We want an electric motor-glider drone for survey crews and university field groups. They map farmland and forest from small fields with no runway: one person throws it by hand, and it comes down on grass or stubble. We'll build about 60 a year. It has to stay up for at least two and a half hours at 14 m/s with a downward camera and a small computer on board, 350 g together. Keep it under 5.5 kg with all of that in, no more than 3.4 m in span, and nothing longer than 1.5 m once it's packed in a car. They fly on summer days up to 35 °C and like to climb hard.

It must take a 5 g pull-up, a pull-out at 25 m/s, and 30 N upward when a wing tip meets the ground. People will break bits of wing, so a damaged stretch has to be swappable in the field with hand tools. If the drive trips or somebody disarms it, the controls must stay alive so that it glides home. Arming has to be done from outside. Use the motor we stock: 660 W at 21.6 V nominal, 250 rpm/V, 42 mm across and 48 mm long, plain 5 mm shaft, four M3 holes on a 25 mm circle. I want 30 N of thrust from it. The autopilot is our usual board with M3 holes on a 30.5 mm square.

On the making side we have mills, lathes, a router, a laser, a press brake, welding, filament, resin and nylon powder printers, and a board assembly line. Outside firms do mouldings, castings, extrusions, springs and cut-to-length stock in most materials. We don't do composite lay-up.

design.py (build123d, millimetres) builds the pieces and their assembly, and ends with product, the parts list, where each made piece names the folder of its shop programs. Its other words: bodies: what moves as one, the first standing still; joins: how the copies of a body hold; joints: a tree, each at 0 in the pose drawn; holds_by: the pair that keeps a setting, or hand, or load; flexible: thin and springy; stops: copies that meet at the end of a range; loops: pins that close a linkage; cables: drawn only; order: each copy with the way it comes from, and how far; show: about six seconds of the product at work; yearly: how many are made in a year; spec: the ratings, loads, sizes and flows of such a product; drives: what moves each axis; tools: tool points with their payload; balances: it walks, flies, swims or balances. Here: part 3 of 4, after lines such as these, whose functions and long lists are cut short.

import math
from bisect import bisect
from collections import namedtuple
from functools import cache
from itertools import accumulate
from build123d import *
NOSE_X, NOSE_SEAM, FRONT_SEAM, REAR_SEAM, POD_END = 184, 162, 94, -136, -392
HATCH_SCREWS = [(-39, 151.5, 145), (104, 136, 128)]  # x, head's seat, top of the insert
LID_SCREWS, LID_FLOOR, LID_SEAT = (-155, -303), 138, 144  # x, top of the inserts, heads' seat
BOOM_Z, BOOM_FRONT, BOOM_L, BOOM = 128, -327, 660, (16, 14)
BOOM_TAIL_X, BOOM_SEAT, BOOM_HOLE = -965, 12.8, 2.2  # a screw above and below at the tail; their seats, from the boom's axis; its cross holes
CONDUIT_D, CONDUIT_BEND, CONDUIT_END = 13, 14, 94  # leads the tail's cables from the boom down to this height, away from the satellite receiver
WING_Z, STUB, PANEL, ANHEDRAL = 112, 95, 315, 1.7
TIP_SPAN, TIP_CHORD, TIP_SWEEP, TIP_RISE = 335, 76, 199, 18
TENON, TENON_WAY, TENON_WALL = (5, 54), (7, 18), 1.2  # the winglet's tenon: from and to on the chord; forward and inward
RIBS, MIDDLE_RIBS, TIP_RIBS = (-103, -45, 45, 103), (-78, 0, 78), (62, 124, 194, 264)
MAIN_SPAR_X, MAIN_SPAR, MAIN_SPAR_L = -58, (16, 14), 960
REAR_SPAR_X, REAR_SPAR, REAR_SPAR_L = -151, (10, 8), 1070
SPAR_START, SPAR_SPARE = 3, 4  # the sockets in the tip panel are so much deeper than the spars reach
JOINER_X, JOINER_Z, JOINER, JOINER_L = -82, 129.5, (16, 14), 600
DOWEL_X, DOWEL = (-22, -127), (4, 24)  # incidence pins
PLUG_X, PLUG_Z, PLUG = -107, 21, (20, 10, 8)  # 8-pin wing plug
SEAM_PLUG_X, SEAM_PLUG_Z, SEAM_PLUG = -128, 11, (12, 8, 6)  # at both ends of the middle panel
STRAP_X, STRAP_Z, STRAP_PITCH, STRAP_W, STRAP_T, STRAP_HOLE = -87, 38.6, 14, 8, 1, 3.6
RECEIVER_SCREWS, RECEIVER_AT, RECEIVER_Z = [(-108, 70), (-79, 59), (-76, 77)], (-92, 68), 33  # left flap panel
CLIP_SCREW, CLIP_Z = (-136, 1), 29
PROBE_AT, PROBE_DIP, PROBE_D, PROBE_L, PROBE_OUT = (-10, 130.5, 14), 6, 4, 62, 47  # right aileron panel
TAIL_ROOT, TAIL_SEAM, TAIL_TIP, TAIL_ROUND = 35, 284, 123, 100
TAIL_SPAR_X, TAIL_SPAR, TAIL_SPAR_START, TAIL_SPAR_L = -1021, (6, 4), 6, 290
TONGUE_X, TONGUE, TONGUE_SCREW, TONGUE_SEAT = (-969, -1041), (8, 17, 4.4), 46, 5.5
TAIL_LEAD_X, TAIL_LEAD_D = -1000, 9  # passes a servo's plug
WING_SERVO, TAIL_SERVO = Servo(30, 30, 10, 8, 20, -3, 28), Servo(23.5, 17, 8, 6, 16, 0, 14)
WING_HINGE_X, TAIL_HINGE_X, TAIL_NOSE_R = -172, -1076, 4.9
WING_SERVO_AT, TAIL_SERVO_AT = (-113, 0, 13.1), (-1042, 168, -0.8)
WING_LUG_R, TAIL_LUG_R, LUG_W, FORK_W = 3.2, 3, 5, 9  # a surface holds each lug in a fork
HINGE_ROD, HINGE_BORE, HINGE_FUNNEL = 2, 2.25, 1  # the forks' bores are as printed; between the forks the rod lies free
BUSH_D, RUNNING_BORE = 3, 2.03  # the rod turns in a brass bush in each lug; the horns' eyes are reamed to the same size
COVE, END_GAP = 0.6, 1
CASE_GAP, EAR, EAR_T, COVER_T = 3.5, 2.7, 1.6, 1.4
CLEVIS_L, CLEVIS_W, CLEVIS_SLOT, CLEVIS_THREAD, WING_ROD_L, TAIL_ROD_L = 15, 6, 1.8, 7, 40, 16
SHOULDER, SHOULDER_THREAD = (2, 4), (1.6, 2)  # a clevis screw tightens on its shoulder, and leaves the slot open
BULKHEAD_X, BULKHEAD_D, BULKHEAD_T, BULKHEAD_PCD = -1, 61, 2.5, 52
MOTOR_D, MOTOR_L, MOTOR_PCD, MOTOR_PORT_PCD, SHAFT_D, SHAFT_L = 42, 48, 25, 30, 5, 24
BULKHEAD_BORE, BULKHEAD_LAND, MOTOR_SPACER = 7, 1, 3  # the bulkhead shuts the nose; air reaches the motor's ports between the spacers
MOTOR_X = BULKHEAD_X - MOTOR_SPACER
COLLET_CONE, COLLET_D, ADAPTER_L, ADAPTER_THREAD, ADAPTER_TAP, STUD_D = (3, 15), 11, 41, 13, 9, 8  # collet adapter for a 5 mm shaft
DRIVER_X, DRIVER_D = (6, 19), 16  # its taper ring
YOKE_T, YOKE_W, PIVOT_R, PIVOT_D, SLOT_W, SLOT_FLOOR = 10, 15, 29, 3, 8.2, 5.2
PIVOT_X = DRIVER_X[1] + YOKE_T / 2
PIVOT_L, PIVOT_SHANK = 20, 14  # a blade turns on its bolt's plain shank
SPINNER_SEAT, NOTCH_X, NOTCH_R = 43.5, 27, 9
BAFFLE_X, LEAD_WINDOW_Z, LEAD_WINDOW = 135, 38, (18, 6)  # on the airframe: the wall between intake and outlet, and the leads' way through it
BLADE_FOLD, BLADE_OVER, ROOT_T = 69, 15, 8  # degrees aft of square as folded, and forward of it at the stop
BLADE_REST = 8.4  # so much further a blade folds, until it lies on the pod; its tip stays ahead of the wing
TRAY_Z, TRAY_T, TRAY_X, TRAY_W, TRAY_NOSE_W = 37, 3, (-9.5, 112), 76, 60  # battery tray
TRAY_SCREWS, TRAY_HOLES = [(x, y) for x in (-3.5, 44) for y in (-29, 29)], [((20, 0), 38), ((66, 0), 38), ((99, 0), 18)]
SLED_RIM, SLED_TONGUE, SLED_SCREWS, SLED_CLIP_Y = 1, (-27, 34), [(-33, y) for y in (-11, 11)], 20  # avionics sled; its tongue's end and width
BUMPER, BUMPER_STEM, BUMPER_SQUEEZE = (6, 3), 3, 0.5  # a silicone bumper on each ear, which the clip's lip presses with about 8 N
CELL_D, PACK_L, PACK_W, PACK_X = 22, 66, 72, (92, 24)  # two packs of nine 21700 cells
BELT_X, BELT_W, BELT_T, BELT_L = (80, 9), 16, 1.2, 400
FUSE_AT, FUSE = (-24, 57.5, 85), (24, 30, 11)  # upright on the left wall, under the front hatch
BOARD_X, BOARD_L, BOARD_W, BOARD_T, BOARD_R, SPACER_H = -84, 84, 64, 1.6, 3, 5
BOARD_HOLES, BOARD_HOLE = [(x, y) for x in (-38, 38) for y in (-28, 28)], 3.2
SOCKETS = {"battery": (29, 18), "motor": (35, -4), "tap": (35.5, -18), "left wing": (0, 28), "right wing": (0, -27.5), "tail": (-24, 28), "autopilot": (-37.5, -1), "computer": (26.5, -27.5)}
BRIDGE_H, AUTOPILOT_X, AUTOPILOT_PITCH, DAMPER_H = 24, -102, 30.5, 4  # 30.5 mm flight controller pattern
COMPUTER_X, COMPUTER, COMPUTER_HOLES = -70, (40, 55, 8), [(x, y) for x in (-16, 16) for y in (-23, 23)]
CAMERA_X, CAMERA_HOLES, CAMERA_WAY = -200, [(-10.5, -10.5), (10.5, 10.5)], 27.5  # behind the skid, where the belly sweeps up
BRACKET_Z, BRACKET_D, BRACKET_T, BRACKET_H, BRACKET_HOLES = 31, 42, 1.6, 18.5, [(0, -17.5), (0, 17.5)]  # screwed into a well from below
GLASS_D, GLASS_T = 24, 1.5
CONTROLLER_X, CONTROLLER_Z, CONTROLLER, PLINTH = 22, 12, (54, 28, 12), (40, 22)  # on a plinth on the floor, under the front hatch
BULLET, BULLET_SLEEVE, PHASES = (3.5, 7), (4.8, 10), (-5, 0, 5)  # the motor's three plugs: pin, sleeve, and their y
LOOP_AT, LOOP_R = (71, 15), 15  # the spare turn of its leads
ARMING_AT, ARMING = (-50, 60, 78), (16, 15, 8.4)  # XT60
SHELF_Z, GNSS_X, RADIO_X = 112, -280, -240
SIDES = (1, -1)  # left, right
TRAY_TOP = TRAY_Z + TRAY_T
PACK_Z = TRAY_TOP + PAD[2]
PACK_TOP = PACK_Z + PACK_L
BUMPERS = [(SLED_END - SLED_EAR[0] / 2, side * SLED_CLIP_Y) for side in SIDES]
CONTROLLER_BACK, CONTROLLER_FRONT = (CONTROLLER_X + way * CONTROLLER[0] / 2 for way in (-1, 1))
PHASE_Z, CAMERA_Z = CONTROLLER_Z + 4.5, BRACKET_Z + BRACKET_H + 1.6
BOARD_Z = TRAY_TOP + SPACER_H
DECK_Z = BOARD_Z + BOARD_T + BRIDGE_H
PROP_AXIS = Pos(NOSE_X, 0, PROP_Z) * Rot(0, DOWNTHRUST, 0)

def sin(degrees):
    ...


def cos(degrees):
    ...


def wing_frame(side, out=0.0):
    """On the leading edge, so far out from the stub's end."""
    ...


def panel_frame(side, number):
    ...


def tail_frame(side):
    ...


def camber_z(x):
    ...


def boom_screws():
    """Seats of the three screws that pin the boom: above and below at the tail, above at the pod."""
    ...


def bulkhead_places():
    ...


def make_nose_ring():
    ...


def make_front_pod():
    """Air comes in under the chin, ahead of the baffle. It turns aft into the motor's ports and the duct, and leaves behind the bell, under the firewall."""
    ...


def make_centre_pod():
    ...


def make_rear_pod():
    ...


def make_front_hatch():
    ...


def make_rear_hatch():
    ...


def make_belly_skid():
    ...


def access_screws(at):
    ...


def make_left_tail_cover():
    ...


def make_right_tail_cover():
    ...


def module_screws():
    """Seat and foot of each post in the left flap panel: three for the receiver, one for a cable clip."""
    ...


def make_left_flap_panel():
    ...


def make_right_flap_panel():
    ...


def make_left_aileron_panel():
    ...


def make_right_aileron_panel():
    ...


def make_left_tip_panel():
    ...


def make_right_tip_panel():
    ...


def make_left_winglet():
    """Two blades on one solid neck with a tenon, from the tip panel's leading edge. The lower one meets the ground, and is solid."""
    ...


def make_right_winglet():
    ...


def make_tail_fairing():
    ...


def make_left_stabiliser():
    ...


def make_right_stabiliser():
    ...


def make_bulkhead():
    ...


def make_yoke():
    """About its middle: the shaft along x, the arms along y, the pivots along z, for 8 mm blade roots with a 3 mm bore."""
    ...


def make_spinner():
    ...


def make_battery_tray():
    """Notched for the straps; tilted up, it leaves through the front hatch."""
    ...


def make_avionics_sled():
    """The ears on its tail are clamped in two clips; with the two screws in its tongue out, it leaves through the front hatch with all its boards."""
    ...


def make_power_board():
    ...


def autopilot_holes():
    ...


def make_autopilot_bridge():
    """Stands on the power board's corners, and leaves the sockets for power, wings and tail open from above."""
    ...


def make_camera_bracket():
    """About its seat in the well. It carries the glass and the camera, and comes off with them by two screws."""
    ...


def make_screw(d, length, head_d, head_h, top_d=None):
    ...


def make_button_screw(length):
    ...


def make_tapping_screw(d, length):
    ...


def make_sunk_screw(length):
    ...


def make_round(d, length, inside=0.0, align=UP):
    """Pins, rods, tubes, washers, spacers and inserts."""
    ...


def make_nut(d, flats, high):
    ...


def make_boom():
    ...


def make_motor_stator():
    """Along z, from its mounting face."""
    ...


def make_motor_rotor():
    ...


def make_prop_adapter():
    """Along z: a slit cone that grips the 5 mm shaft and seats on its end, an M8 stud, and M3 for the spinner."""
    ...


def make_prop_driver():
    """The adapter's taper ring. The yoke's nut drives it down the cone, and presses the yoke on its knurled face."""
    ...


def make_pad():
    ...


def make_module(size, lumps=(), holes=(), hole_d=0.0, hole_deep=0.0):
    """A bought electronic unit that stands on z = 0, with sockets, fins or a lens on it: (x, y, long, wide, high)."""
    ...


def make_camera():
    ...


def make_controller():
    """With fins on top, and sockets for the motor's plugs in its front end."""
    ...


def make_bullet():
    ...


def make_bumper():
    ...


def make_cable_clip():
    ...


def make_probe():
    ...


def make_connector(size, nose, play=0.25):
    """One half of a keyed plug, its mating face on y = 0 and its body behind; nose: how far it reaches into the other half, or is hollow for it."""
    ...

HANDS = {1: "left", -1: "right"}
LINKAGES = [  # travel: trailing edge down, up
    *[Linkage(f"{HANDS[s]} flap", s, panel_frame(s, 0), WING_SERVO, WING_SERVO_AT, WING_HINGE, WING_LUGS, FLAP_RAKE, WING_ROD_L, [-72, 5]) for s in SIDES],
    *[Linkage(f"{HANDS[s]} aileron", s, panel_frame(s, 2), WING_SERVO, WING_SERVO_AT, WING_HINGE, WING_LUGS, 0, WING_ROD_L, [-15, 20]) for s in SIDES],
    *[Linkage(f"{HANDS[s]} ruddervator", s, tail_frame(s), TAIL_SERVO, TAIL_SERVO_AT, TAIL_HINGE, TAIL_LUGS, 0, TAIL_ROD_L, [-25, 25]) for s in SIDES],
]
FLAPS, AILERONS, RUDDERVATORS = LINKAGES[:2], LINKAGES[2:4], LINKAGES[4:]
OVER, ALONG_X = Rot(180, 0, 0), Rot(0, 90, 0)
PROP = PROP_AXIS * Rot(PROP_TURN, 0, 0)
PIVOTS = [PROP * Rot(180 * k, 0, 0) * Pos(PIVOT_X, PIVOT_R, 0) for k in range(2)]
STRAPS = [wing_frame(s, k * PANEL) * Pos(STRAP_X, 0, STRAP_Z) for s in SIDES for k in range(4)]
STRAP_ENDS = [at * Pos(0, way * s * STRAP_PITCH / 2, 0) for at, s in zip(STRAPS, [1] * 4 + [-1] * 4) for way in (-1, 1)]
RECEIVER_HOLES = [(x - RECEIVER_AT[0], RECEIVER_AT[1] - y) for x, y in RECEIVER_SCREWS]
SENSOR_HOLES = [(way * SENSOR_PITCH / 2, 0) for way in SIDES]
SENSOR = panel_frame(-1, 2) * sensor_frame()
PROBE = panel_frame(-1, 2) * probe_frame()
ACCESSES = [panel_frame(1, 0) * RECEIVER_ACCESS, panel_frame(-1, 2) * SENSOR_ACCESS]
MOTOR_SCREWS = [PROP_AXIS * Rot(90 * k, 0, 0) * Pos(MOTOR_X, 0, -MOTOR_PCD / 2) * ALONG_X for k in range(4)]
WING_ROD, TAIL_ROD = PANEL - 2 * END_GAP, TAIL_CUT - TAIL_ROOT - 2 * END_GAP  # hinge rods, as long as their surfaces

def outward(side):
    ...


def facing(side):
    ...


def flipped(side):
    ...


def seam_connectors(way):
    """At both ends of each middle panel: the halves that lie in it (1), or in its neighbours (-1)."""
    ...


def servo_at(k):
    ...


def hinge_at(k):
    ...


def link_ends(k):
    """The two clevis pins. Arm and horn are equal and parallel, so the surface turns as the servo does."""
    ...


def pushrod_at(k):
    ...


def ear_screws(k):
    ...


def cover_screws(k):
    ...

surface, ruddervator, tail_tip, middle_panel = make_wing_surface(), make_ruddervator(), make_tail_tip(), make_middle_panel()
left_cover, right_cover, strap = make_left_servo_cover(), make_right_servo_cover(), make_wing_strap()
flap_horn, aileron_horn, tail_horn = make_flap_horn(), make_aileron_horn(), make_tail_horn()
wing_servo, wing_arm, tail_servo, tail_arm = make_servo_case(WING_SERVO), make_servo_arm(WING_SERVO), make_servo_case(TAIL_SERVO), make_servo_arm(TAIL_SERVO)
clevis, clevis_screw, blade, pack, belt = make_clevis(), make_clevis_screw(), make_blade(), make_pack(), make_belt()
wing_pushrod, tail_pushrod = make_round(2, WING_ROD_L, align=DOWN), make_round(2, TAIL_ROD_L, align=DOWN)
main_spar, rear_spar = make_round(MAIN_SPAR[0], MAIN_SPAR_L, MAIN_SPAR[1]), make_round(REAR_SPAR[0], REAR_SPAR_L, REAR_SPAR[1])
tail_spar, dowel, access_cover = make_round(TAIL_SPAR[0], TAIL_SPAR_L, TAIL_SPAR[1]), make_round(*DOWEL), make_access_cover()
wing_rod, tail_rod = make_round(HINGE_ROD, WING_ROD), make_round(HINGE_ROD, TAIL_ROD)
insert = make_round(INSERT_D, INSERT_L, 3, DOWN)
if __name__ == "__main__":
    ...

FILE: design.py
    spacer, damper, pivot_nut = make_round(6, SPACER_H, 3.2), make_round(7, DAMPER_H, 3.1), make_nut(3, 5.5, 4)
    wing_socket, wing_plug = make_connector(PLUG, -4.3), make_connector(PLUG, 4)
    seam_socket, seam_plug = make_connector(SEAM_PLUG, -4.3), make_connector(SEAM_PLUG, 4)
    button = {n: make_button_screw(n) for n in (6, 8, 10, PIVOT_L)}
    tapping = {size: make_tapping_screw(*size) for size in ((2.2, 6.5), (2.2, 9.5), (2.9, 16))}
    pan = {n: make_screw(2, n, 4, 1.6) for n in (8, 10)}
    sunk, jam_nut, pad = make_sunk_screw(8), make_nut(2, 4, 1.6), make_pad()
    computer = make_module(COMPUTER, [(0, y, 26, 1.5, 6) for y in range(-15, 16, 5)] + [(0, 23, 20, 5, 3)], COMPUTER_HOLES, 3, 6.5)
    autopilot = make_module((38, 38, 1.6), [(0, 0, 14, 14, 2), (15, 0, 5, 20, 4.5), (-15, 0, 5, 20, 4.5), (0, 15, 20, 5, 4.5), (0, -15, 20, 5, 4.5)], autopilot_holes(), 4, 1.6)
    bush, motor_spacer, bullet, bumper = make_round(BUSH_D, LUG_W, RUNNING_BORE), make_round(6, MOTOR_SPACER, 3.2), make_bullet(), make_bumper()
    motor = Pos(MOTOR_X, 0, 0) * ALONG_X

    assembly = Compound(children=[
        Location() * make_centre_pod(),  # Centre pod-1
        Location() * make_front_pod(),  # Front pod-1
        Location() * make_nose_ring(),  # Nose ring-1
        Location() * make_rear_pod(),  # Rear pod-1
        Location() * make_front_hatch(),  # Front hatch-1
        Location() * make_rear_hatch(),  # Rear hatch-1
        Location() * make_belly_skid(),  # Belly skid-1
        *[Pos(x, 0, top) * insert for x, _, top in HATCH_SCREWS],  # Hatch insert
        *[Pos(x, 0, seat - 1) * button[10] for x, seat, _ in HATCH_SCREWS],  # Hatch screw
        *[Pos(x, 0, LID_FLOOR) * insert for x in LID_SCREWS],  # Rear hatch insert
        *[Pos(x, 0, LID_SEAT) * button[10] for x in LID_SCREWS],  # Rear hatch screw
        Pos(CAMERA_X, 0, BRACKET_Z - BRACKET_T) * make_round(GLASS_D, GLASS_T),  # Camera window-1

        Pos(JOINER_X, -JOINER_L / 2, JOINER_Z) * outward(1) * make_round(JOINER[0], JOINER_L, JOINER[1]),  # Wing joiner-1
        *[Pos(x, s * (STUB - DOWEL[1] / 2), WING_Z + camber_z(x)) * outward(s) * dowel for s in SIDES for x in DOWEL_X],  # Incidence pin
        *[wing_frame(s) * Pos(PLUG_X, 0, PLUG_Z) * facing(s) * wing_socket for s in SIDES],  # Wing socket
        *[wing_frame(s) * Pos(PLUG_X, 0, PLUG_Z) * facing(-s) * wing_plug for s in SIDES],  # Wing plug
        panel_frame(1, 0) * make_left_flap_panel(),  # Left flap panel-1
        panel_frame(-1, 0) * make_right_flap_panel(),  # Right flap panel-1
        *[panel_frame(s, 1) * middle_panel for s in SIDES],  # Middle panel
        panel_frame(1, 2) * make_left_aileron_panel(),  # Left aileron panel-1
        panel_frame(-1, 2) * make_right_aileron_panel(),  # Right aileron panel-1
        wing_frame(1, 3 * PANEL) * make_left_tip_panel(),  # Left tip panel-1
        wing_frame(-1, 3 * PANEL) * make_right_tip_panel(),  # Right tip panel-1
        wing_frame(1, 3 * PANEL + TIP_SPAN) * Pos(-TIP_SWEEP, 0, TIP_RISE) * make_left_winglet(),  # Left winglet-1
        wing_frame(-1, 3 * PANEL + TIP_SPAN) * Pos(-TIP_SWEEP, 0, TIP_RISE) * make_right_winglet(),  # Right winglet-1
        *[at * seam_socket for at in seam_connectors(1)],  # Seam socket
        *[at * seam_plug for at in seam_connectors(-1)],  # Seam plug
        *[wing_frame(s, SPAR_START) * Pos(MAIN_SPAR_X, 0, camber_z(MAIN_SPAR_X)) * outward(s) * main_spar for s in SIDES],  # Main spar
        *[wing_frame(s, SPAR_START) * Pos(REAR_SPAR_X, 0, camber_z(REAR_SPAR_X)) * outward(s) * rear_spar for s in SIDES],  # Rear spar
        *[at * strap for at in STRAPS],  # Wing strap
        *[at * insert for at in STRAP_ENDS],  # Strap insert
        *[at * Pos(0, 0, STRAP_T) * button[6] for at in STRAP_ENDS],  # Strap screw
        panel_frame(1, 0) * Pos(*RECEIVER_AT, RECEIVER_Z) * OVER * make_module((40, 26, 6), [], RECEIVER_HOLES, 2, 5.6),  # Receiver-1
        panel_frame(1, 0) * Pos(*CLIP_SCREW, CLIP_Z) * make_cable_clip(),  # Cable clip-1
        *[panel_frame(1, 0) * Pos(x, y, seat) * pan[10] for x, y, seat, _ in module_screws()],  # Receiver screw
        PROBE * Pos(PROBE_OUT, 0, 0) * ALONG_X * make_probe(),  # Airspeed probe-1
        SENSOR * Pos(0, 0, -3) * OVER * make_module((13, 16, 6), [], SENSOR_HOLES, 2, 5.6),  # Airspeed sensor-1
        *[SENSOR * Pos(*p) * pan[8] for p in SENSOR_HOLES],  # Sensor screw
        *[at * access_cover for at in ACCESSES],  # Access cover
        *[screw * OVER * tapping[2.2, 6.5] for at in ACCESSES for screw in access_screws(at)],  # Access screw

        Pos(BOOM_FRONT, 0, BOOM_Z) * Rot(0, -90, 0) * make_boom(),  # Boom-1
        Location() * make_tail_fairing(),  # Tail fairing-1
        *[at * tapping[2.2, 6.5] for at in boom_screws()],  # Boom screw
        *[tail_frame(s) * Pos(TAIL_SPAR_X, s * TAIL_SPAR_START, 0) * outward(s) * tail_spar for s in SIDES],  # Tail spar
        tail_frame(1) * make_left_stabiliser(),  # Left stabiliser-1
        tail_frame(-1) * make_right_stabiliser(),  # Right stabiliser-1
        *[tail_frame(s) * flipped(s) * tail_tip for s in SIDES],  # Tail tip
        *[tail_frame(s) * Pos(x, s * TONGUE_SCREW, TONGUE_SEAT) * tapping[2.2, 9.5] for s in SIDES for x in TONGUE_X],  # Stabiliser screw

        *[hinge_at(k) * surface for k in FLAPS],  # Flap
        *[hinge_at(k) * surface for k in AILERONS],  # Aileron
        *[k.frame * Pos(TAIL_HINGE_X, 0, 0) * flipped(k.side) * ruddervator for k in RUDDERVATORS],  # Ruddervator
        *[hinge_at(k) * flap_horn for k in FLAPS],  # Flap horn
        *[hinge_at(k) * aileron_horn for k in AILERONS],  # Aileron horn
        *[hinge_at(k) * tail_horn for k in RUDDERVATORS],  # Tail horn
        *[hinge_at(k) * Pos(0, -WING_ROD / 2, 0) * outward(1) * wing_rod for k in FLAPS + AILERONS],  # Wing hinge rod
        *[k.frame * Pos(TAIL_HINGE_X, k.side * (TAIL_ROOT + END_GAP), 0) * outward(k.side) * tail_rod for k in RUDDERVATORS],  # Tail hinge rod
        *[k.frame * Pos(k.hinge[0], k.side * y - LUG_W / 2, k.hinge[1]) * outward(1) * bush for k in LINKAGES for y in k.lugs],  # Hinge bush
        *[servo_at(k) * left_cover for k in LINKAGES[0:4:2]],  # Left servo cover
        *[servo_at(k) * right_cover for k in LINKAGES[1:4:2]],  # Right servo cover
        servo_at(RUDDERVATORS[0]) * make_left_tail_cover(),  # Left tail cover-1
        servo_at(RUDDERVATORS[1]) * make_right_tail_cover(),  # Right tail cover-1
        *[servo_at(k) * flipped(k.side) * wing_servo for k in FLAPS + AILERONS],  # Wing servo
        *[servo_at(k) * Rot(0, k.rake, 0) * facing(k.side) * wing_arm for k in FLAPS + AILERONS],  # Wing servo arm
        *[servo_at(k) * flipped(k.side) * tail_servo for k in RUDDERVATORS],  # Tail servo
        *[servo_at(k) * facing(k.side) * tail_arm for k in RUDDERVATORS],  # Tail servo arm
        *[at * tapping[2.2, 6.5] for k in LINKAGES for at in ear_screws(k)],  # Servo screw
        *[at * tapping[2.2, 6.5] for k in LINKAGES for at in cover_screws(k)],  # Cover screw
        *[pushrod_at(k) * wing_pushrod for k in FLAPS + AILERONS],  # Wing pushrod
        *[pushrod_at(k) * tail_pushrod for k in RUDDERVATORS],  # Tail pushrod
        *[at * Pos(-CLEVIS_L, 0, 0) * Rot(0, -90, 0) * jam_nut for k in LINKAGES for at in link_ends(k)],  # Pushrod nut
        *[at * clevis for k in LINKAGES for at in link_ends(k)],  # Clevis
        *[at * Pos(0, CLEVIS_SLOT / 2 - SHOULDER[1], 0) * outward(-1) * clevis_screw for k in LINKAGES for at in link_ends(k)],  # Clevis screw

        PROP_AXIS * Pos(BULKHEAD_X, 0, 0) * ALONG_X * make_bulkhead(),  # Motor bulkhead-1
        *[at * insert for at in bulkhead_places()],  # Bulkhead insert
        *[at * Pos(0, 0, BULKHEAD_T) * button[8] for at in bulkhead_places()],  # Bulkhead screw
        PROP_AXIS * motor * make_motor_stator(),  # Motor stator-1
        PROP * motor * make_motor_rotor(),  # Motor rotor-1
        *[at * motor_spacer for at in MOTOR_SCREWS],  # Motor spacer

        *[at * Pos(0, 0, MOTOR_SPACER + BULKHEAD_T) * button[10] for at in MOTOR_SCREWS],  # Motor screw
        PROP * ALONG_X * make_prop_adapter(),  # Propeller adapter-1
        PROP * ALONG_X * make_prop_driver(),  # Propeller driver-1
        PROP * Pos(PIVOT_X, 0, 0) * make_yoke(),  # Yoke-1
        PROP * Pos(DRIVER_X[1] + YOKE_T, 0, 0) * ALONG_X * make_round(16, 1.6, 8.4),  # Yoke washer-1
        PROP * Pos(DRIVER_X[1] + YOKE_T + 1.6, 0, 0) * ALONG_X * make_nut(STUD_D, 13, 9.2),  # Yoke nut-1
        *[at * Rot(0, 0, BLADE_FOLD) * blade for at in PIVOTS],  # Blade
        *[at * Pos(0, 0, -YOKE_W / 2) * OVER * button[PIVOT_L] for at in PIVOTS],  # Pivot screw
        *[at * Pos(0, 0, YOKE_W / 2) * pivot_nut for at in PIVOTS],  # Pivot nut
        PROP * make_spinner(),  # Spinner-1
        PROP * Pos(SPINNER_SEAT, 0, 0) * ALONG_X * make_screw(3, 10, 5.5, 3, 5.2),  # Spinner screw-1

        Pos(0, 0, TRAY_Z) * make_battery_tray(),  # Battery tray-1
        Pos(0, 0, TRAY_Z) * make_avionics_sled(),  # Avionics sled-1
        *[Pos(*p, TRAY_TOP) * bumper for p in BUMPERS],  # Sled bumper
        *[Pos(*p, TRAY_Z) * insert for p in TRAY_SCREWS + SLED_SCREWS],  # Tray insert
        *[Pos(*p, TRAY_TOP) * sunk for p in TRAY_SCREWS + SLED_SCREWS],  # Tray screw
        *[Pos(x, 0, TRAY_TOP) * pad for x in PACK_X],  # Foam pad
        Pos(*FUSE_AT) * outward(-1) * make_module(FUSE),  # Main fuse-1
        *[Pos(x, 0, PACK_Z) * pack for x in PACK_X],  # Battery pack
        *[Pos(x, 0, TRAY_Z) * belt for x in BELT_X],  # Battery strap
        Pos(BOARD_X, 0, BOARD_Z) * make_power_board(),  # Power board-1
        *[Pos(BOARD_X + x, y, TRAY_TOP) * spacer for x, y in BOARD_HOLES],  # Board spacer
        *[Pos(BOARD_X + x, y, TRAY_Z) * OVER * tapping[2.9, 16] for x, y in BOARD_HOLES],  # Board screw
        Pos(BOARD_X, 0, BOARD_Z + BOARD_T) * make_autopilot_bridge(),  # Autopilot bridge-1
        *[Pos(AUTOPILOT_X + x, y, DECK_Z + z) * damper for z in (0, DAMPER_H + 1.6) for x, y in autopilot_holes()],  # Damper
        Pos(AUTOPILOT_X, 0, DECK_Z + DAMPER_H) * autopilot,  # Autopilot-1
        *[Pos(AUTOPILOT_X + x, y, DECK_Z + 2 * DAMPER_H + 1.6) * tapping[2.9, 16] for x, y in autopilot_holes()],  # Autopilot screw
        Pos(COMPUTER_X, 0, TRAY_Z) * OVER * computer,  # Navigation computer-1
        *[Pos(COMPUTER_X + x, y, TRAY_TOP) * sunk for x, y in COMPUTER_HOLES],  # Computer screw
        Pos(CAMERA_X, 0, BRACKET_Z) * make_camera_bracket(),  # Camera bracket-1
        *[Pos(CAMERA_X + x, y, BRACKET_Z - BRACKET_T) * OVER * tapping[2.2, 6.5] for x, y in BRACKET_HOLES],  # Bracket screw
        Pos(CAMERA_X, 0, CAMERA_Z) * OVER * make_camera(),  # Camera-1
        *[Pos(CAMERA_X + x, y, CAMERA_Z) * tapping[2.2, 6.5] for x, y in CAMERA_HOLES],  # Camera screw
        Pos(CONTROLLER_X, 0, CONTROLLER_Z) * make_controller(),  # Speed controller-1
        *[Pos(CONTROLLER_FRONT, y, PHASE_Z) * ALONG_X * bullet for y in PHASES],  # Motor plug
        Pos(*ARMING_AT) * make_connector(ARMING, -7, -0.015),  # Arming socket-1
        Pos(*ARMING_AT) * facing(-1) * make_connector((ARMING[0], 12, ARMING[2]), 6.8),  # Arming plug-1
        Pos(GNSS_X, 0, SHELF_Z) * make_module((25, 25, 5), [(0, 0, 18, 18, 4)]),  # Satellite receiver-1
        Pos(RADIO_X, 0, SHELF_Z) * make_module((40, 22, 5), [(-4, 0, 22, 16, 2.5)]),  # Telemetry radio-1
    ])


# ---------------------------------------------------------------- product

def point(frame, x=0.0, y=0.0, z=0.0):
    return [round(v, 4) for v in (frame * Pos(x, y, z)).position]


def way(frame, x, y, z):
    return [round(v, 6) for v in (frame * Pos(x, y, z)).position - frame.position]


def copies(name, *numbers):
    return [f"{name}-{n}" for n in numbers]


def first(name, count):
    return copies(name, *range(1, count + 1))


def put(names, source=None, travel=20, **more):
    return {"put": [names] if isinstance(names, str) else names, **({"from": list(source), "travel": travel} if source else {}), **more}


def group(name, *steps):
    return {"group": name, "steps": list(steps)}


def linkage_copies(i):
    """The copies of linkage i."""
    k = LINKAGES[i]
    kind, n = ("Wing", i + 1) if i < 4 else ("Tail", i - 3)
    hand = HANDS[k.side].capitalize()
    return {
        "panel": f"{hand} {('flap panel', 'aileron panel', 'stabiliser')[i // 2]}-1",
        "surface": f"{('Flap', 'Aileron', 'Ruddervator')[i // 2]}-{i % 2 + 1}", "horn": f"{('Flap', 'Aileron', 'Tail')[i // 2]} horn-{i % 2 + 1}",
        "hinge rod": f"{kind} hinge rod-{n}", "case": f"{kind} servo-{n}", "arm": f"{kind} servo arm-{n}", "rod": f"{kind} pushrod-{n}", "nuts": copies("Pushrod nut", 2 * i + 1, 2 * i + 2),
        "cover": f"{hand} servo cover-{i // 2 + 1}" if i < 4 else f"{hand} tail cover-1",
        "ear screws": copies("Servo screw", 2 * i + 1, 2 * i + 2), "cover screws": copies("Cover screw", *range(4 * i + 1, 4 * i + 5)),
        "clevises": copies("Clevis", 2 * i + 1, 2 * i + 2), "pins": copies("Clevis screw", 2 * i + 1, 2 * i + 2),
        "bushes": copies("Hinge bush", *range(4 * i + 1, 4 * i + 5)),
    }


def wing_copies(side):
    hand = HANDS[side].capitalize()
    return ["Centre pod-1", f"{hand} flap panel-1", f"Middle panel-{SIDES.index(side) + 1}", f"{hand} aileron panel-1", f"{hand} tip panel-1", f"{hand} winglet-1"]


def panel_steps(i, *fittings):
    """Builds a panel aside, with its control surface, servo and linkage."""
    k, c = LINKAGES[i], linkage_copies(i)
    up, down, out = way(k.frame, 0, 0, 1), way(k.frame, 0, 0, -1), way(k.frame, 0, k.side, 0)
    ends = link_ends(k)
    return [
        group(f"{k.name} surface", put(c["surface"]), put(c["horn"], down)),
        group(f"{k.name} servo", put(c["cover"]), put([c["case"], c["arm"]], up, 35), put(c["ear screws"], up)),
        group(f"{k.name} pushrod", put(c["rod"]), *[put(name, way(at, 1, 0, 0), 10) for name, at in zip(c["nuts"] + c["clevises"], 2 * ends)]),
        group(f"{k.name} panel", put(c["panel"]), put(c["bushes"], out, LUG_W + 2), *fittings, put(f"@{k.name} surface", (-1, 0, 0), 30), put(c["hinge rod"], out, PANEL + 5),
              put(f"@{k.name} servo", down, 30), put(c["cover screws"], down), put(f"@{k.name} pushrod", down),
              *[put(name, way(at, 0, -1, 0), 8) for name, at in zip(c["pins"], ends)]),
    ]


def wing_steps(side):
    n, hand, frame = SIDES.index(side), HANDS[side], wing_frame(side)
    up, out, inward = way(frame, 0, 0, 1), way(frame, 0, side, 0), way(frame, 0, -side, 0)
    _, _, middle, _, tip, winglet = wing_copies(side)
    inserts = [put(copies("Strap insert", *(8 * n + m for m in numbers)), up, 10) for numbers in ((2, 3), (4, 5), (6, 7), (8,))]
    down, seat = way(frame, 0, 0, -1), way(ACCESSES[n], 0, 0, -1)
    cover = [put(f"Access cover-{n + 1}", seat, 10), put(copies("Access screw", 2 * n + 1, 2 * n + 2), seat)]
    receiver = [put("Receiver-1", down, 40), put("Cable clip-1", down, 35), put(first("Receiver screw", 4), up), *cover]
    probe = [put("Airspeed sensor-1", down, 40), put(first("Sensor screw", 2), way(SENSOR, 0, 0, 1)), put("Airspeed probe-1", way(PROBE, 1, 0, 0), 30), *cover]

    def strapped(k):
        return [put(f"Wing strap-{4 * n + k + 1}", up, 10), put(copies("Strap screw", 8 * n + 2 * k + 1, 8 * n + 2 * k + 2), up)]

    return [
        *panel_steps(n, inserts[0], put(f"Wing plug-{n + 1}", inward), put(f"Seam plug-{2 * n + 1}", out), *(receiver if side == 1 else []),
                     put(f"Main spar-{n + 1}", out, PANEL + 5), put(f"Rear spar-{n + 1}", out, PANEL + 5)),
        put(f"@{hand} flap panel", (0, side, 0), JOINER_L / 2 - STUB + 10), *strapped(0),
        group(f"{hand} middle panel", put(middle), inserts[1], put(f"Seam socket-{2 * n + 1}", inward), put(f"Seam socket-{2 * n + 2}", out)),
        put(f"@{hand} middle panel", out, REAR_SPAR_L - PANEL + 10), *strapped(1),
        *panel_steps(n + 2, inserts[2], put(f"Seam plug-{2 * n + 2}", inward), *(probe if side == -1 else [])),
        put(f"@{hand} aileron panel", out, REAR_SPAR_L - 2 * PANEL + 10), *strapped(2),
        group(f"{hand} tip", put(tip), inserts[3], put(winglet, way(frame, -TENON_WAY[0] / TENON_WAY[1], side, 0), 30)),
        put(f"@{hand} tip", out, REAR_SPAR_L - 3 * PANEL + 10), *strapped(3),
    ]


def tail_steps(side):
    n, frame = SIDES.index(side), tail_frame(side)
    out = way(frame, 0, side, 0)
    return [
        put(f"Tail spar-{n + 1}", out, 40), *panel_steps(n + 4), put(f"@{HANDS[side]} ruddervator panel", out, TAIL_SPAR_L),
        put(copies("Stabiliser screw", 2 * n + 1, 2 * n + 2), way(frame, 0, 0, 1)), put(f"Tail tip-{n + 1}", out),
    ]


def cable(d, finish, *points):
    """Through these points, each with the way that the cable runs there."""
    points = [Vector(*p) for p in points]
    points = [a + (b - a) * k / n for a, b in zip(points, points[1:]) for n in [math.ceil((b - a).length / 90)] for k in range(n)] + points[-1:]
    ways = [(b - a).normalized() for a, b in zip(points[:1] + points, points[1:] + points[-1:])]
    return {"d": d, "finish": finish, "through": [["airframe", [round(v, 2) for v in p], [round(v, 3) for v in w]] for p, w in zip(points, ways)]}


def servo_cores(*points):
    """Minus, plus and signal, side by side."""
    return [cable(1.1, f"{colour} plastic", *[Vector(*p) + Vector(k, k, k) * 0.7 for p in points]) for k, colour in enumerate(("brown", "red", "orange"), -1)]


def socket(name, dx=0.0, dy=0.0, rise=8):
    """Up from a socket on the power board."""
    x, y = SOCKETS[name]
    return [(BOARD_X + x + dx, y + dy, BOARD_Z + BOARD_T + up) for up in (0, rise)]


def arming_lead(dx):
    x, y, z = ARMING_AT
    return [(x + dx, y - ARMING[1] - 11, z + 2), (x + dx, y - ARMING[1], z)]


def wing_cables(side):
    def along(number, *points):
        return [point(panel_frame(side, number), x, side * y, z) for x, y, z in points]

    def seam(dx, end):
        """From the connector at that end of a panel, through the nearest rib."""
        back = PANEL / 2 - SEAM_PLUG[1]
        return [(SEAM_PLUG_X + dx, end * y, z) for y, z in ((back, SEAM_PLUG_Z), (back - 10, SEAM_PLUG_Z + 1), (RIBS[3], 21))]

    def root(dx):
        return [(PLUG_X + dx, PLUG[1] + y - PANEL / 2, PLUG_Z) for y in (0, 10)]

    x, y = socket(f"{HANDS[side]} wing")[0][:2]
    loop = [(x - 6, y + side * 9, 74), (-125, side * 42, 76), (-165, side * 38, 66), (-186, side * 33, 84), (-170, side * 34, 104), (-136, side * 38, 108), (-112, side * 46, 120)]
    servo_lead = [(-120, -62, 16), (-120, -45, 15.5), (-120, -CASE_GAP - WING_SERVO.high, 15.5)]
    leads = [
        cable(5, "black rubber", *socket(f"{HANDS[side]} wing", rise=14), *loop, (PLUG_X, side * 60, 128),
              point(wing_frame(side), PLUG_X, -side * 20, PLUG_Z), point(wing_frame(side), PLUG_X, -side * PLUG[1], PLUG_Z)),
        *servo_cores(*along(0, *root(0), (-116, -103, 18), *servo_lead)),
        *servo_cores(*along(0, *root(-4), (-128, -103, 24), (-128, CLIP_SCREW[1], 25.5), *seam(-2, 1)[::-1])),
        *servo_cores(*along(1, *seam(-2, -1), *seam(-2, 1)[::-1])),
        *servo_cores(*along(2, *seam(-2, -1), *servo_lead)),
        cable(3, "black plastic", *along(1, *seam(3, -1), *seam(3, 1)[::-1])),  # both middle panels carry the sensor's lead, so either fits either wing
    ]
    if side == 1:
        return leads + [cable(3, "black plastic", *along(0, *root(4), (-103, -103, 24), (-103, -20, 27), (-103, 45, 29), (-103, RECEIVER_AT[1] - 13, 29)))]
    return leads + [
        cable(3, "black plastic", *along(0, *root(4), (-103, -103, 24), (-103, 45, 25), *seam(3, 1)[::-1])),
        cable(3, "black plastic", *along(2, *seam(3, -1)[:2], (-105, -130, 22), (-76, -124, 30), (-58, -120, 31.3), (-48, -116, 28.5)), point(SENSOR, -6.5, 0, -6)),
        # hoses for the total and the static pressure
        *[cable(2, "clear", point(PROBE, PROBE_OUT - PROBE_L, k), point(PROBE, PROBE_OUT - PROBE_L - 4, k), point(SENSOR, 3 + k, 11, -10), point(SENSOR, 3 + k, 8, -6)) for k in (-1, 1)],
    ]


def tail_cable(side):
    """Three twisted cores in one sheath: in a loop along the floor, up the conduit, and through the boom."""
    x, y, z = TAIL_SERVO_AT
    turn_x, turn_z = BOOM_FRONT + 2, BOOM_Z - CONDUIT_BEND
    loop = [(-124, 20, 61 + 2 * side), (-146, 19, 68), (-168, 19, 86), (-212, 17, 96), (-234, 17, 85), (-222, 20, 71), (-190, 22, 69), (-171, 23, 55), (-186, 23, 42), (-215, 21, 47), (-255, 10, 60), (-290, 2, 73), (-305, 0, 82)]
    bend = [(turn_x + CONDUIT_BEND, 0, CONDUIT_END + 3), *[(turn_x + CONDUIT_BEND * cos(a), 0, turn_z + CONDUIT_BEND * sin(a)) for a in (0, 45, 90)], (BOOM_FRONT - 12, 0, BOOM_Z)]
    boom = [(BOOM_FRONT - BOOM_L + back, side * out, BOOM_Z) for back, out in ((34, 0), (18, 0), (6, 0.3), (-4, 2.5))]
    panel = [(TAIL_LEAD_X + 1, 16, 0), (TAIL_LEAD_X, 26, 0), (TAIL_LEAD_X, 40, 0), (TAIL_LEAD_X, 96, 0), (-1008, 110, 3.5), (TAIL_SPAR_X, 117, 4.7), (-1036, 124, 3.3), (x - 4, 138, 1.5), (x - 4, y - CASE_GAP - TAIL_SERVO.high, 1)]
    return cable(2.6, "black plastic", *socket("tail", 3.75 * side, 0, 10 + 2 * side), *[(a, b + 1.5 * side, c) for a, b, c in loop + bend + boom],
                 *[point(tail_frame(side), a, side * b, c) for a, b, c in panel])


def motor_lead(d, finish, y, start):
    """From the speed controller, round one spare turn, through the baffle, and outside the duct to the stator."""
    (cx, cy), r = LOOP_AT, LOOP_R - 0.7 * y
    turn = [(cx + r * sin(a), cy - r * cos(a), PHASE_Z + 1 + 11 * min(a / 240, 1)) for a in range(0, 360, 45)]
    exit_x, rim = MOTOR_X - 4, math.sqrt((MOTOR_D / 2) ** 2 - (0.8 * y) ** 2)
    nose = [point(PROP_AXIS, exit_x - 9 + 9 * cos(a), 0.8 * y, -MOTOR_D / 2 - 1 - 9 * sin(a)) for a in (90, 60, 30)]
    return cable(d, finish, *start, *turn, (cx + 2, 0.7 * y, PHASE_Z + 12), (FRONT_SEAM, 0.8 * y, 27), (118, 0.8 * y, 32), (BAFFLE_X, 0.8 * y, LEAD_WINDOW_Z), (152, 0.8 * y, 42),
                 *nose, point(PROP_AXIS, exit_x, 0.8 * y, 0.3 - rim))


def printed(folder, finish="#434955 plastic"):
    return {"folder": folder, "material": "PA12", "finish": finish}


def bought(name, grams, material, finish, threads=()):
    return {"bought": name, "grams": grams, "material": material, "finish": finish, **({"threads": list(threads)} if threads else {})}


def carbon(size, length, extra=""):
    name = f"carbon fibre tube {size[0]} x {size[1]} x {length}" if size[1] else f"carbon fibre rod {size[0]} x {length}"
    return bought(name + extra, round(math.pi / 4 * (size[0] ** 2 - size[1] ** 2) * length * 1.55e-3, 1), "carbon fibre", "#14171d plastic")


def tapped(d, pitch, holes, z0, z1):
    return [{"male": False, "d": d, "pitch": pitch, "from": [*p, z0], "to": [*p, z1]} for p in holes]


AIRFRAME_PRINTS = [
    "Centre pod", "Front pod", "Nose ring", "Rear pod", "Front hatch", "Belly skid", "Left flap panel", "Right flap panel", "Middle panel",
    "Left aileron panel", "Right aileron panel", "Left tip panel", "Right tip panel", "Left winglet", "Right winglet", "Tail fairing",
    "Left stabiliser", "Right stabiliser", "Tail tip", "Ruddervator", "Left servo cover", "Right servo cover", "Left tail cover", "Right tail cover",
    "Access cover", "Rear hatch", "Spinner", "Autopilot bridge", "Camera bracket",
]
STANDARD_PARTS = {  # screws in metal go in with thread locker
    "INSERT M3x4": ["Hatch insert", "Rear hatch insert", "Strap insert", "Bulkhead insert", "Tray insert"],
    "ISO7380 M3x6": ["Strap screw"], "ISO7380 M3x8": ["Bulkhead screw"], "ISO7380 M3x10": ["Hatch screw", "Motor screw"],
    "ISO10642 M3x8": ["Tray screw", "Computer screw"], "ISO4762 M3x10": ["Spinner screw"],
    "ISO7045 M2x8": ["Sensor screw"], "ISO7045 M2x10": ["Receiver screw"],
    "TAPPING 2.2x6.5": ["Servo screw", "Cover screw", "Access screw", "Camera screw", "Bracket screw", "Boom screw"],  # the boom's are flat-ended, form F
    "TAPPING 2.2x9.5": ["Stabiliser screw"], "TAPPING 2.9x16": ["Board screw", "Autopilot screw"],
    "ISO10511 M3": ["Pivot nut"], "ISO4032 M2": ["Pushrod nut"], "ISO7040 M8": ["Yoke nut"], "ISO7089 M8": ["Yoke washer"],
    f"ROD M2x{WING_ROD_L}": ["Wing pushrod"], f"ROD M2x{TAIL_ROD_L}": ["Tail pushrod"],
}
MOTOR = "brushless outrunner motor 4248, 250 rpm/V, 22 V 660 W, 5 mm shaft in two ball bearings, with a thermistor in its winding"
COLLET = "collet propeller adapter for a 5 mm shaft, M8, with knurled driver"
BIG_SERVO = "digital wing servo 30 x 10 x 30, 7.4 V, 0.7 N m, metal gears, with arm"
SMALL_SERVO = "digital micro servo 23.5 x 8 x 17, 7.4 V, 0.5 N m, metal gears, with arm"
PARTS = [linkage_copies(i) for i in range(len(LINKAGES))]
FORWARD, TOP, BELOW = way(PROP, 1, 0, 0), (0, 0, 1), (0, 0, -1)
AUTOPILOT_Z, FUSE_Y = DECK_Z + DAMPER_H + 6.1, FUSE_AT[1] - FUSE[2] / 2

product = {
    "name": "Electric motor-glider drone",
    "yearly": 60,
    "pieces": {
        **{name: printed(name.lower().replace(" ", "_")) for name in AIRFRAME_PRINTS},
        "Flap": printed("wing_surface"), "Aileron": printed("wing_surface"),
        "Wing strap": {"folder": "wing_strap", "material": "stainless steel 304", "finish": "stainless steel"},
        **{f"{kind} horn": {"folder": f"{kind.lower()}_horn", "material": "aluminium 5052-H32", "finish": "aluminium"} for kind in ("Flap", "Aileron", "Tail")},
        "Motor bulkhead": {"folder": "bulkhead", "material": "aluminium 6061-T6", "finish": "black anodised aluminium"},
        "Yoke": {"folder": "yoke", "material": "aluminium 7075-T6", "finish": "black anodised aluminium"},
        "Battery tray": {"folder": "battery_tray", "material": "plywood", "finish": "plywood"},
        "Avionics sled": {"folder": "avionics_sled", "material": "plywood", "finish": "plywood"},
        "Power board": {"folder": "power_board", "material": "FR4", "finish": "green"},
        **{name: {"bought": standard} for standard, names in STANDARD_PARTS.items() for name in names},
        "Rear hatch screw": {"bought": "ISO7380 M3x10", "finish": "stainless steel"},  # A2, because the compass lies under it
        "Boom": carbon(BOOM, BOOM_L, f", supplied with its {BOOM_HOLE} cross holes drilled in one plane"),
        "Wing joiner": carbon(JOINER, JOINER_L), "Main spar": carbon(MAIN_SPAR, MAIN_SPAR_L),
        "Rear spar": carbon(REAR_SPAR, REAR_SPAR_L), "Tail spar": carbon(TAIL_SPAR, TAIL_SPAR_L),
        "Wing hinge rod": carbon((HINGE_ROD, 0), WING_ROD, ", ground"), "Tail hinge rod": carbon((HINGE_ROD, 0), TAIL_ROD, ", ground"),
        "Incidence pin": carbon((DOWEL[0], 0), DOWEL[1]),
        "Hinge bush": bought(f"brass plain bush {HINGE_ROD} x {BUSH_D} x {LUG_W}", 0.16, "brass", "brass"),
        "Motor spacer": bought(f"stainless spacer 3.2 x 6 x {MOTOR_SPACER}", 0.5, "stainless steel", "stainless steel"),
        "Motor plug": bought(f"bullet connector {BULLET[0]} mm, 50 A, sleeved", 0.9, "brass", "black plastic"),
        "Sled bumper": bought(f"push-in silicone bumper {BUMPER[0]} x {BUMPER[1]}, 40 Shore A", 0.1, "silicone", "black rubber"),
        "Motor stator": bought(MOTOR, 115, "aluminium", "black paint", tapped(3, 0.5, [(MOTOR_PCD / 2 * cos(a), MOTOR_PCD / 2 * sin(a)) for a in range(0, 360, 90)], 0, -6.5)),
        "Motor rotor": bought(MOTOR, 85, "steel", "steel"),
        "Propeller adapter": bought(COLLET, 4.5, "aluminium", "aluminium", [
            {"male": True, "d": STUD_D, "pitch": 1.25, "from": [0, 0, ADAPTER_L - ADAPTER_THREAD], "to": [0, 0, ADAPTER_L]}, *tapped(3, 0.5, [(0, 0)], ADAPTER_L, ADAPTER_L - ADAPTER_TAP)]),
        "Propeller driver": bought(COLLET, 5, "aluminium", "aluminium"),
        "Blade": bought("folding propeller blade 18.5 x 10, carbon, 8 mm root with 3 mm bore", 21, "carbon fibre", "#23262f plastic"),
        "Pivot screw": bought(f"blade bolt M3 x {PIVOT_L}, class 12.9, button head, {PIVOT_SHANK} mm plain shank", 1.3, "steel", "blackened steel",
                              [{"male": True, "d": PIVOT_D, "pitch": 0.5, "from": [0, 0, -PIVOT_SHANK], "to": [0, 0, -PIVOT_L]}]),
        "Wing servo": bought(BIG_SERVO, 21, "aluminium", "black paint"), "Wing servo arm": bought(BIG_SERVO, 2, "aluminium", "aluminium"),
        "Tail servo": bought(SMALL_SERVO, 8, "aluminium", "black paint"), "Tail servo arm": bought(SMALL_SERVO, 1, "aluminium", "aluminium"),
        "Clevis": bought("clevis M2 with a tapped cheek", 0.6, "aluminium", "aluminium", [{"male": False, "d": d, "pitch": pitch, "from": a, "to": b} for d, pitch, a, b in (
            (2, 0.4, [-CLEVIS_L, 0, 0], [CLEVIS_THREAD - CLEVIS_L, 0, 0]), (SHOULDER_THREAD[0], 0.35, [0, CLEVIS_SLOT / 2, 0], [0, CLEVIS_W / 2, 0]))]),
        "Clevis screw": bought("shoulder screw 2 x 4, M1.6", 0.25, "stainless steel", "stainless steel",
                               [{"male": True, "d": SHOULDER_THREAD[0], "pitch": 0.35, "from": [0, 0, -SHOULDER[1]], "to": [0, 0, -SHOULDER[1] - SHOULDER_THREAD[1]]}]),
        "Battery pack": bought("lithium-ion battery pack 3S3P 21700, 10.8 V 14 Ah, with thermistor, protection in its plus lead, and a 10 A fused tap ahead of the protection", 630, "PVC", "#2456a8 plastic"),
        "Battery strap": {**bought(f"hook-and-loop battery strap {BELT_W} x {BELT_L}", 5.5, "webbing", "black"), "flexible": True},
        "Foam pad": bought("self-adhesive foam pad 66 x 70 x 1.5", 0.5, "foam", "black rubber"),
        "Main fuse": bought("in-line holder with ATO blade fuse, 32 V 40 A", 12, "PVC", "black plastic"),
        "Speed controller": bought("brushless speed controller 6S 26 V 50 A with brake and motor temperature input", 48, "aluminium", "#b3261e paint"),
        "Autopilot": bought("autopilot board 38 x 38 with inertial sensor and barometer, 5 V 1.5 W", 11, "FR4", "black plastic"),
        "Navigation computer": bought("single-board computer 55 x 40 in a finned case, 5 V 5 W", 45, "aluminium", "aluminium", tapped(3, 0.5, COMPUTER_HOLES, 0, 6.5)),
        "Camera": bought("global-shutter camera module with M12 lens, 3.3 V 0.5 W", 12, "FR4", "black plastic"),
        "Camera window": bought(f"optical glass disc {GLASS_D} x {GLASS_T}", 1.7, "glass", "clear"),
        "Satellite receiver": bought("GNSS receiver with compass 25 x 25, 5 V 0.2 W", 12, "FR4", "#c9b79a plastic"),
        "Telemetry radio": bought("telemetry radio 868 MHz, 5 V 1 W", 14, "FR4", "black plastic"),
        "Receiver": bought("control receiver 2.4 GHz with built-in antenna, 5 V 0.3 W", 8, "ABS", "black plastic", tapped(2, 0.4, RECEIVER_HOLES, 0, 5.6)),
        "Airspeed sensor": bought("differential pressure sensor, I2C, 5 V 0.02 W", 3, "ABS", "black plastic", tapped(2, 0.4, SENSOR_HOLES, 0, 5.6)),
        "Airspeed probe": bought(f"pitot-static tube {PROBE_D} x {PROBE_L}", 2, "aluminium", "dark grey paint"),
        "Cable clip": bought("nylon cable clip 4.6, M2", 0.4, "PA6", "white plastic", tapped(2, 0.4, [(0, 0)], 0, -5)),
        "Wing socket": bought("keyed 8-pole wing connector, socket, 10 A", 2.5, "PA6", "green plastic"),
        "Wing plug": bought("keyed 8-pole wing connector, plug, 10 A", 2.5, "PA6", "green plastic"),
        "Seam socket": bought("keyed 8-pole panel connector, socket, 5 A", 0.8, "PA6", "black plastic"),
        "Seam plug": bought("keyed 8-pole panel connector, plug, 5 A", 0.8, "PA6", "black plastic"),
        "Arming socket": bought("XT60 socket, 60 A", 4, "PA6", "yellow plastic"), "Arming plug": bought("XT60 loop key, 60 A", 5, "PA6", "yellow plastic"),
        "Board spacer": bought("nylon spacer 3.2 x 6 x 5", 0.1, "PA6", "white plastic"),
        "Damper": bought("silicone vibration damper M3, 7 x 4", 0.2, "silicone", "blue rubber"),
    },
    "bodies": {
        "airframe": ["Centre pod-1"],
        "propeller": ["Motor rotor-1", "Propeller adapter-1", "Propeller driver-1", "Yoke-1", "Yoke washer-1", "Yoke nut-1", "Spinner-1", "Spinner screw-1", *first("Pivot screw", 2), *first("Pivot nut", 2)],
        "blade 1": ["Blade-1"], "blade 2": ["Blade-2"],
        **{k.name: [c["surface"], c["horn"], c["hinge rod"]] for k, c in zip(LINKAGES, PARTS)},
        **{f"{k.name} arm": [c["arm"]] for k, c in zip(LINKAGES, PARTS)},
        **{f"{k.name} link": [c["rod"], *c["nuts"], *c["clevises"], *c["pins"]] for k, c in zip(LINKAGES, PARTS)},
    },
    "joins": [
        ["Nose ring-1", "Front pod-1", "glue"], ["Boom-1", "Rear pod-1", "glue"], ["Boom-1", "Tail fairing-1", "glue"],
        *[[name, "Centre pod-1", "glue"] for name in ["Front pod-1", "Rear pod-1", "Belly skid-1", "Wing joiner-1", "Arming socket-1", *first("Incidence pin", 4), *first("Wing socket", 2)]],
        *[[name, "Rear pod-1", "glue"] for name in ("Satellite receiver-1", "Telemetry radio-1")], ["Speed controller-1", "Centre pod-1", "glue"],
        ["Main fuse-1", "Centre pod-1", "glue"], *[[f"Foam pad-{n}", f"Battery pack-{n}", "glue"] for n in (1, 2)],
        *[[name, "Rear pod-1", "press"] for name in first("Rear hatch insert", 2)],
        *[[name, "Centre pod-1", "press"] for name in ["Hatch insert-1", *first("Tray insert", 6)]], ["Hatch insert-2", "Front hatch-1", "press"],
        *[[name, "Nose ring-1", "press"] for name in first("Bulkhead insert", 4)],
        *[[f"Strap insert-{8 * n + m}", wing_copies(s)[m // 2], "press"] for n, s in enumerate(SIDES) for m in range(1, 9)],
        *[[f"{name}-{n + 1}", wing_copies(s)[1], "glue"] for n, s in enumerate(SIDES) for name in ("Main spar", "Rear spar", "Wing plug")],
        *[[f"Seam socket-{2 * n + m}", wing_copies(s)[2], "glue"] for n, s in enumerate(SIDES) for m in (1, 2)],
        *[[f"Seam plug-{2 * n + m}", wing_copies(s)[2 * m - 1], "glue"] for n, s in enumerate(SIDES) for m in (1, 2)],
        *[[*wing_copies(s)[4:], "glue"] for s in SIDES],
        *[join for n in (1, 2) for join in ([f"Tail spar-{n}", "Tail fairing-1", "glue"], [f"Tail tip-{n}", PARTS[n + 3]["panel"], "glue"])],
        *[[c[name], c["surface"], "glue"] for c in PARTS for name in ("horn", "hinge rod")],
        *[[name, c["panel"], "glue"] for c in PARTS for name in c["bushes"]],  # a spare rod holds them in line while the glue sets
        ["Camera window-1", "Camera bracket-1", "glue"], *[[name, "Avionics sled-1", "press"] for name in first("Sled bumper", 2)],
        ["Airspeed probe-1", "Right aileron panel-1", "glue"], ["Propeller adapter-1", "Motor rotor-1", "clamp"],
        ["Arming plug-1", "Arming socket-1", "press"], *[[name, "Speed controller-1", "press"] for name in first("Motor plug", 3)],
        *[[f"Battery strap-{n}", name, "tie"] for n in (1, 2) for name in (f"Battery pack-{n}", "Battery tray-1")],
    ],
    "joints": [
        {"name": "propeller", "type": "hinge", "on": "airframe", "moves": "propeller", "at": point(PROP), "axis": FORWARD},
        *[{"name": f"blade {n}", "type": "hinge", "on": "propeller", "moves": f"blade {n}", "at": point(at), "axis": way(at, 0, 0, -1),
           "range": [-BLADE_REST, BLADE_FOLD + BLADE_OVER], "holds_by": "load"} for n, at in enumerate(PIVOTS, 1)],
        *[joint for k in LINKAGES for axis in [way(k.frame, 0, 1, 0)] for joint in (
            {"name": k.name, "type": "hinge", "on": "airframe", "moves": k.name, "at": point(hinge_at(k)), "axis": axis, "range": k.travel},
            {"name": f"{k.name} arm", "type": "hinge", "on": "airframe", "moves": f"{k.name} arm", "at": point(servo_at(k)), "axis": axis},
            {"name": f"{k.name} link", "type": "hinge", "on": f"{k.name} arm", "moves": f"{k.name} link", "at": point(link_ends(k)[0]), "axis": axis})],
    ],
    "loops": [{"between": [f"{k.name} link", k.name], "at": point(link_ends(k)[1]), "axis": way(k.frame, 0, 1, 0)} for k in LINKAGES],
    "stops": [{"joint": f"blade {n}", "at": at, "between": [f"Blade-{n}", name]} for n in (1, 2) for at, name in ((-BLADE_REST, "Front pod-1"), (BLADE_FOLD + BLADE_OVER, "Yoke-1"))],
    "drives": [
        {"joint": "propeller", "by": ["Motor stator-1", "Motor rotor-1"], "rated": 0.9, "peak": 1.2, "speed": 4600 * 6, "brake": False},
        *[{"joint": k.name, "by": [c["case"], c["arm"]], "rated": rated, "peak": peak, "speed": 500, "brake": False}
          for k, c, (rated, peak) in zip(LINKAGES, PARTS, [(0.5, 0.7)] * 4 + [(0.3, 0.5)] * 2)],
    ],
    "balances": True,  # it flies; set down, it stands on its skid and leans on one lower winglet
    "tools": [{"on": "Avionics sled-1", "at": [BOARD_X, 0, TRAY_Z], "payload_kg": 0.35}],

    # Rails
    #   21.6 V, 35 A: two packs in series, each with its own protection in its plus lead > power board J1 > shunt, and there it branches.
    #   Motor, 30 A:  J2 > 40 A fuse > arming plug > speed controller > three phases > motor. J2 is the only socket that the motor's loom fits,
    #                 and the controller ends in a T-plug, which fits only the loom. Full throttle is 4,600 rpm and 26 A; on fresh packs the
    #                 autopilot holds it to 30 A, and the controller backs off when the winding's thermistor reads 120 C.
    #   Controls:     10 A fuse > diode > three converters, each behind a 5 A fuse of its own.
    #   10.8 V, 10 A: the rear pack's fused tap, ahead of both protections > J3 > a second diode > the same converters; it returns by J1's minus.
    #                 If the 40 A fuse, the arming plug or either protection opens, only the motor stops, and the aircraft glides home.
    #   7.4 V, 5 A:   U1 > J4, two contacts a pole > left flap and aileron servos; resetting 1.5 A fuse > J6 > boom > left ruddervator servo. All three stalled take 4.9 A.
    #   7.4 V, 5 A:   U3 > J5, and its own resetting fuse > J6 > the three servos on the right, likewise.
    #   5 V, 5 A:     U2 > J7, autopilot > satellite receiver, telemetry radio; J8, computer > camera;
    #                 and through a resetting 0.5 A fuse each, J4 > control receiver and J5 > airspeed sensor.
    # Signals: the autopilot's six servo outputs, serial port, I2C and three battery inputs (current, both packs, rear pack) pass J7; the throttle has its own lead.
    # The leads from the sled to the wings, the tail, the camera and the radios lie in loops in the rear pod: they are plugged with the sled lifted out of the hatch.
    # The motor's leads are plugged under the open hatch before the tray goes in; their spare turn lets the motor come out of the nose.
    "cables": [
        cable(3.5, "red rubber", *socket("battery", 3.6, 0, 24), (-42, 18, 94), (-16, 18, 113), (20, 18, 114), (52, 18, 114), (69, 18, PACK_TOP)),
        cable(3.5, "black rubber", *socket("battery", -3.6, 0, 26), (-50, 12, 94), (-34, 10, 100), (-19, 10, 97), (PACK_X[1] - PACK_L / 2, 10, PACK_TOP - CELL_D / 2)),
        cable(3.5, "red rubber", (PACK_X[1], -16, PACK_TOP), (PACK_X[1] + 8, -16, PACK_TOP + 6), (61, -16, PACK_TOP + 6), (69, -16, PACK_TOP)),
        cable(3.5, "red rubber", *socket("motor", 0, 3.6, 12), (-42, 8, 68), (-34, 28, 62), (-27, 43, 57), *[(FUSE_AT[0], FUSE_Y - z / 8, FUSE_AT[2] - FUSE[1] / 2 - z) for z in (8, 0)]),
        cable(3.5, "red rubber", *[(FUSE_AT[0], FUSE_Y - z / 5, FUSE_AT[2] + FUSE[1] / 2 + z) for z in (0, 7)], (-28, 44, 112), (-35, 36, 107), (-43, 31, 92), *arming_lead(3.6)),
        cable(3.5, "red rubber", (CONTROLLER_BACK, 3.6, PHASE_Z), (-13, 3.6, 20), (-18, 3.6, 32), (-20, 4, 52), (-28, 10, 74), (-42, 22, 80), (-51, 29, 80), *arming_lead(-3.6)),
        cable(3.5, "black rubber", *socket("motor", 0, -3.6, 12), (-42, -7, 68), (-30, -6, 67), (-21, -5, 54), (-18, -3.6, 32), (-13, -3.6, 20), (CONTROLLER_BACK, -3.6, PHASE_Z)),
        cable(2.2, "orange rubber", *socket("tap", rise=26), (-42, -18, 91), (-26, -18, 97), (PACK_X[1] - PACK_L / 2, -18, PACK_TOP - CELL_D / 2)),
        *[motor_lead(3, "black rubber", y, [(CONTROLLER_FRONT + BULLET_SLEEVE[1], y, PHASE_Z)]) for y in PHASES],
        motor_lead(1.2, "white plastic", -9, [(CONTROLLER_FRONT, -10, PHASE_Z), (CONTROLLER_FRONT + 12, -9, PHASE_Z)]),  # thermistor
        cable(3, "black plastic", (CONTROLLER_BACK, 10, PHASE_Z), (-13, 12, 18), (-23, 23, 24), (-32, 36, 34), (-55, 42, 50), (-64, 38, 78), (-88, 20, 92), (-98, 15, 86), (-98, 15, AUTOPILOT_Z)),
        cable(3, "black plastic", *socket("autopilot", rise=10), (-128, -1, 63), (-131, -3, 76), (-127, -4, 88), (-118, -4, 88), (AUTOPILOT_X - 15, -4, AUTOPILOT_Z)),
        cable(3, "black plastic", *socket("computer", rise=11), (-60, -35, 61), (-65, -42, 50), (-69, -41, 38), (-70, -34, 32), (COMPUTER_X, -COMPUTER[1] / 2, 32)),
        cable(3, "black plastic", (COMPUTER_X, COMPUTER[1] / 2, 32), (-70, 34, 32), (-70, 41, 38), (-70, 43, 50), (-72, 38, 78), (-96, 24, 91), (-106, 15, 86), (-106, 15, AUTOPILOT_Z)),
        cable(0.5, "white plastic", (CAMERA_X + 12.5, 0, CAMERA_Z - 2.6), (-180, 2, 52), (-177, 5, 70), (-177, 7, 108), (-165, 7, 121), (-153, 7, 108), (-153, 6, 48),
              (-146, 3, 33), (-130, 0, 30), (COMPUTER_X - COMPUTER[0] / 2, 0, 31)),  # camera ribbon
        cable(2, "black plastic", (AUTOPILOT_X - 15, 6, AUTOPILOT_Z), (-119, 6, 88), (-138, -2, 90), (-157, -12, 56), (-188, -20, 42), (-228, -18, 54), (-236, -11, 79), (-195, -8, 97), (-198, -6, 113), (RADIO_X + 20, -6, SHELF_Z + 3)),
        cable(2, "black plastic", (AUTOPILOT_X, -15, AUTOPILOT_Z), (-105, -15, 88), (-136, -17, 92), (-156, -23, 56), (-188, -28, 44), (-226, -24, 58), (-234, -20, 82), (-193, -18, 99), (-201, -16, 117), (-250, -16, 117), (GNSS_X + 12.5, -9, SHELF_Z + 3)),
        cable(1.2, "grey plastic", (RADIO_X + 20, 7, SHELF_Z + 3), (-210, 14, 117), (-199, 29, 102), (-197, 33, 48)),  # telemetry antenna
        *[lead for s in SIDES for lead in (*wing_cables(s), tail_cable(s))],
    ],
    "order": [
        put("Centre pod-1"), put("Belly skid-1", BELOW), put([*first("Tray insert", 6), "Hatch insert-1"], TOP, 130),
        *[step for n, s in enumerate(SIDES) for step in (
            put(f"Strap insert-{8 * n + 1}", way(wing_frame(s), 0, 0, 1)), put(f"Wing socket-{n + 1}", way(wing_frame(s), 0, s, 0)), put(copies("Incidence pin", 2 * n + 1, 2 * n + 2), (0, s, 0)))],
        group("motor", put("Motor bulkhead-1"), put(first("Motor spacer", 4), way(PROP, -1, 0, 0)), put(["Motor stator-1", "Motor rotor-1"], way(PROP, -1, 0, 0), 30), put(first("Motor screw", 4), FORWARD)),
        put("Front pod-1", (1, 0, 0), 30), put("Nose ring-1", (1, 0, 0)), put(first("Bulkhead insert", 4), FORWARD),
        put("@motor", FORWARD, 65), put(first("Bulkhead screw", 4), FORWARD),
        group("rear pod", put("Rear pod-1"), put(first("Rear hatch insert", 2), TOP), put("Boom-1", (-1, 0, 0), 75), put("Boom screw-3", TOP)),
        put("@rear pod", (-1, 0, 0)), put("Tail fairing-1", (-1, 0, 0), 60), put("Boom screw-1", TOP), put("Boom screw-2", BELOW),
        *[step for s in SIDES for step in tail_steps(s)],
        put("Wing joiner-1", (0, 1, 0), JOINER_L / 2 + STUB + 10),
        *[step for s in SIDES for step in wing_steps(s)],
        put(["Propeller adapter-1", "Propeller driver-1"], FORWARD, 25), put("Yoke-1", FORWARD, 25), put("Yoke washer-1", FORWARD), put("Yoke nut-1", FORWARD),
        *[step for n, at in enumerate(PIVOTS, 1) for step in (put(f"Blade-{n}", way(at, 0, 1, 0)), put(f"Pivot screw-{n}", way(at, 0, 0, -1), 25), put(f"Pivot nut-{n}", way(at, 0, 0, 1)))],
        put("Spinner-1", FORWARD, 45), put("Spinner screw-1", FORWARD, 25),
        # With the airframe whole, all the equipment goes in, and comes out again, through the two hatches and the camera's well.
        put("Satellite receiver-1", path=[[-185 - GNSS_X, 0, 0], [0, 0, 60]]), put("Telemetry radio-1", path=[[-185 - RADIO_X, 0, 0], [0, 0, 60]]),
        put("Speed controller-1", TOP, 150), *[put(name, path=[[BULLET[1] + 1, 0, 0], [0, 0, 145]]) for name in first("Motor plug", 3)],
        put("Battery tray-1", turn={"at": [TRAY_X[1], 0, TRAY_Z], "axis": [0, 1, 0], "angle": 45}, path=[[-75, 0, 75], [0, 0, 60]]), put(first("Tray screw", 4), TOP, 130),
        group("sled", put("Avionics sled-1"), put(first("Sled bumper", 2), TOP), put("Navigation computer-1", BELOW), put(first("Computer screw", 4), TOP),
              put(first("Board spacer", 4), TOP), put("Power board-1", TOP), put("Autopilot bridge-1", TOP), put(first("Board screw", 4), BELOW),
              put(first("Damper", 4), TOP), put("Autopilot-1", TOP), put(copies("Damper", 5, 6, 7, 8), TOP), put(first("Autopilot screw", 4), TOP)),
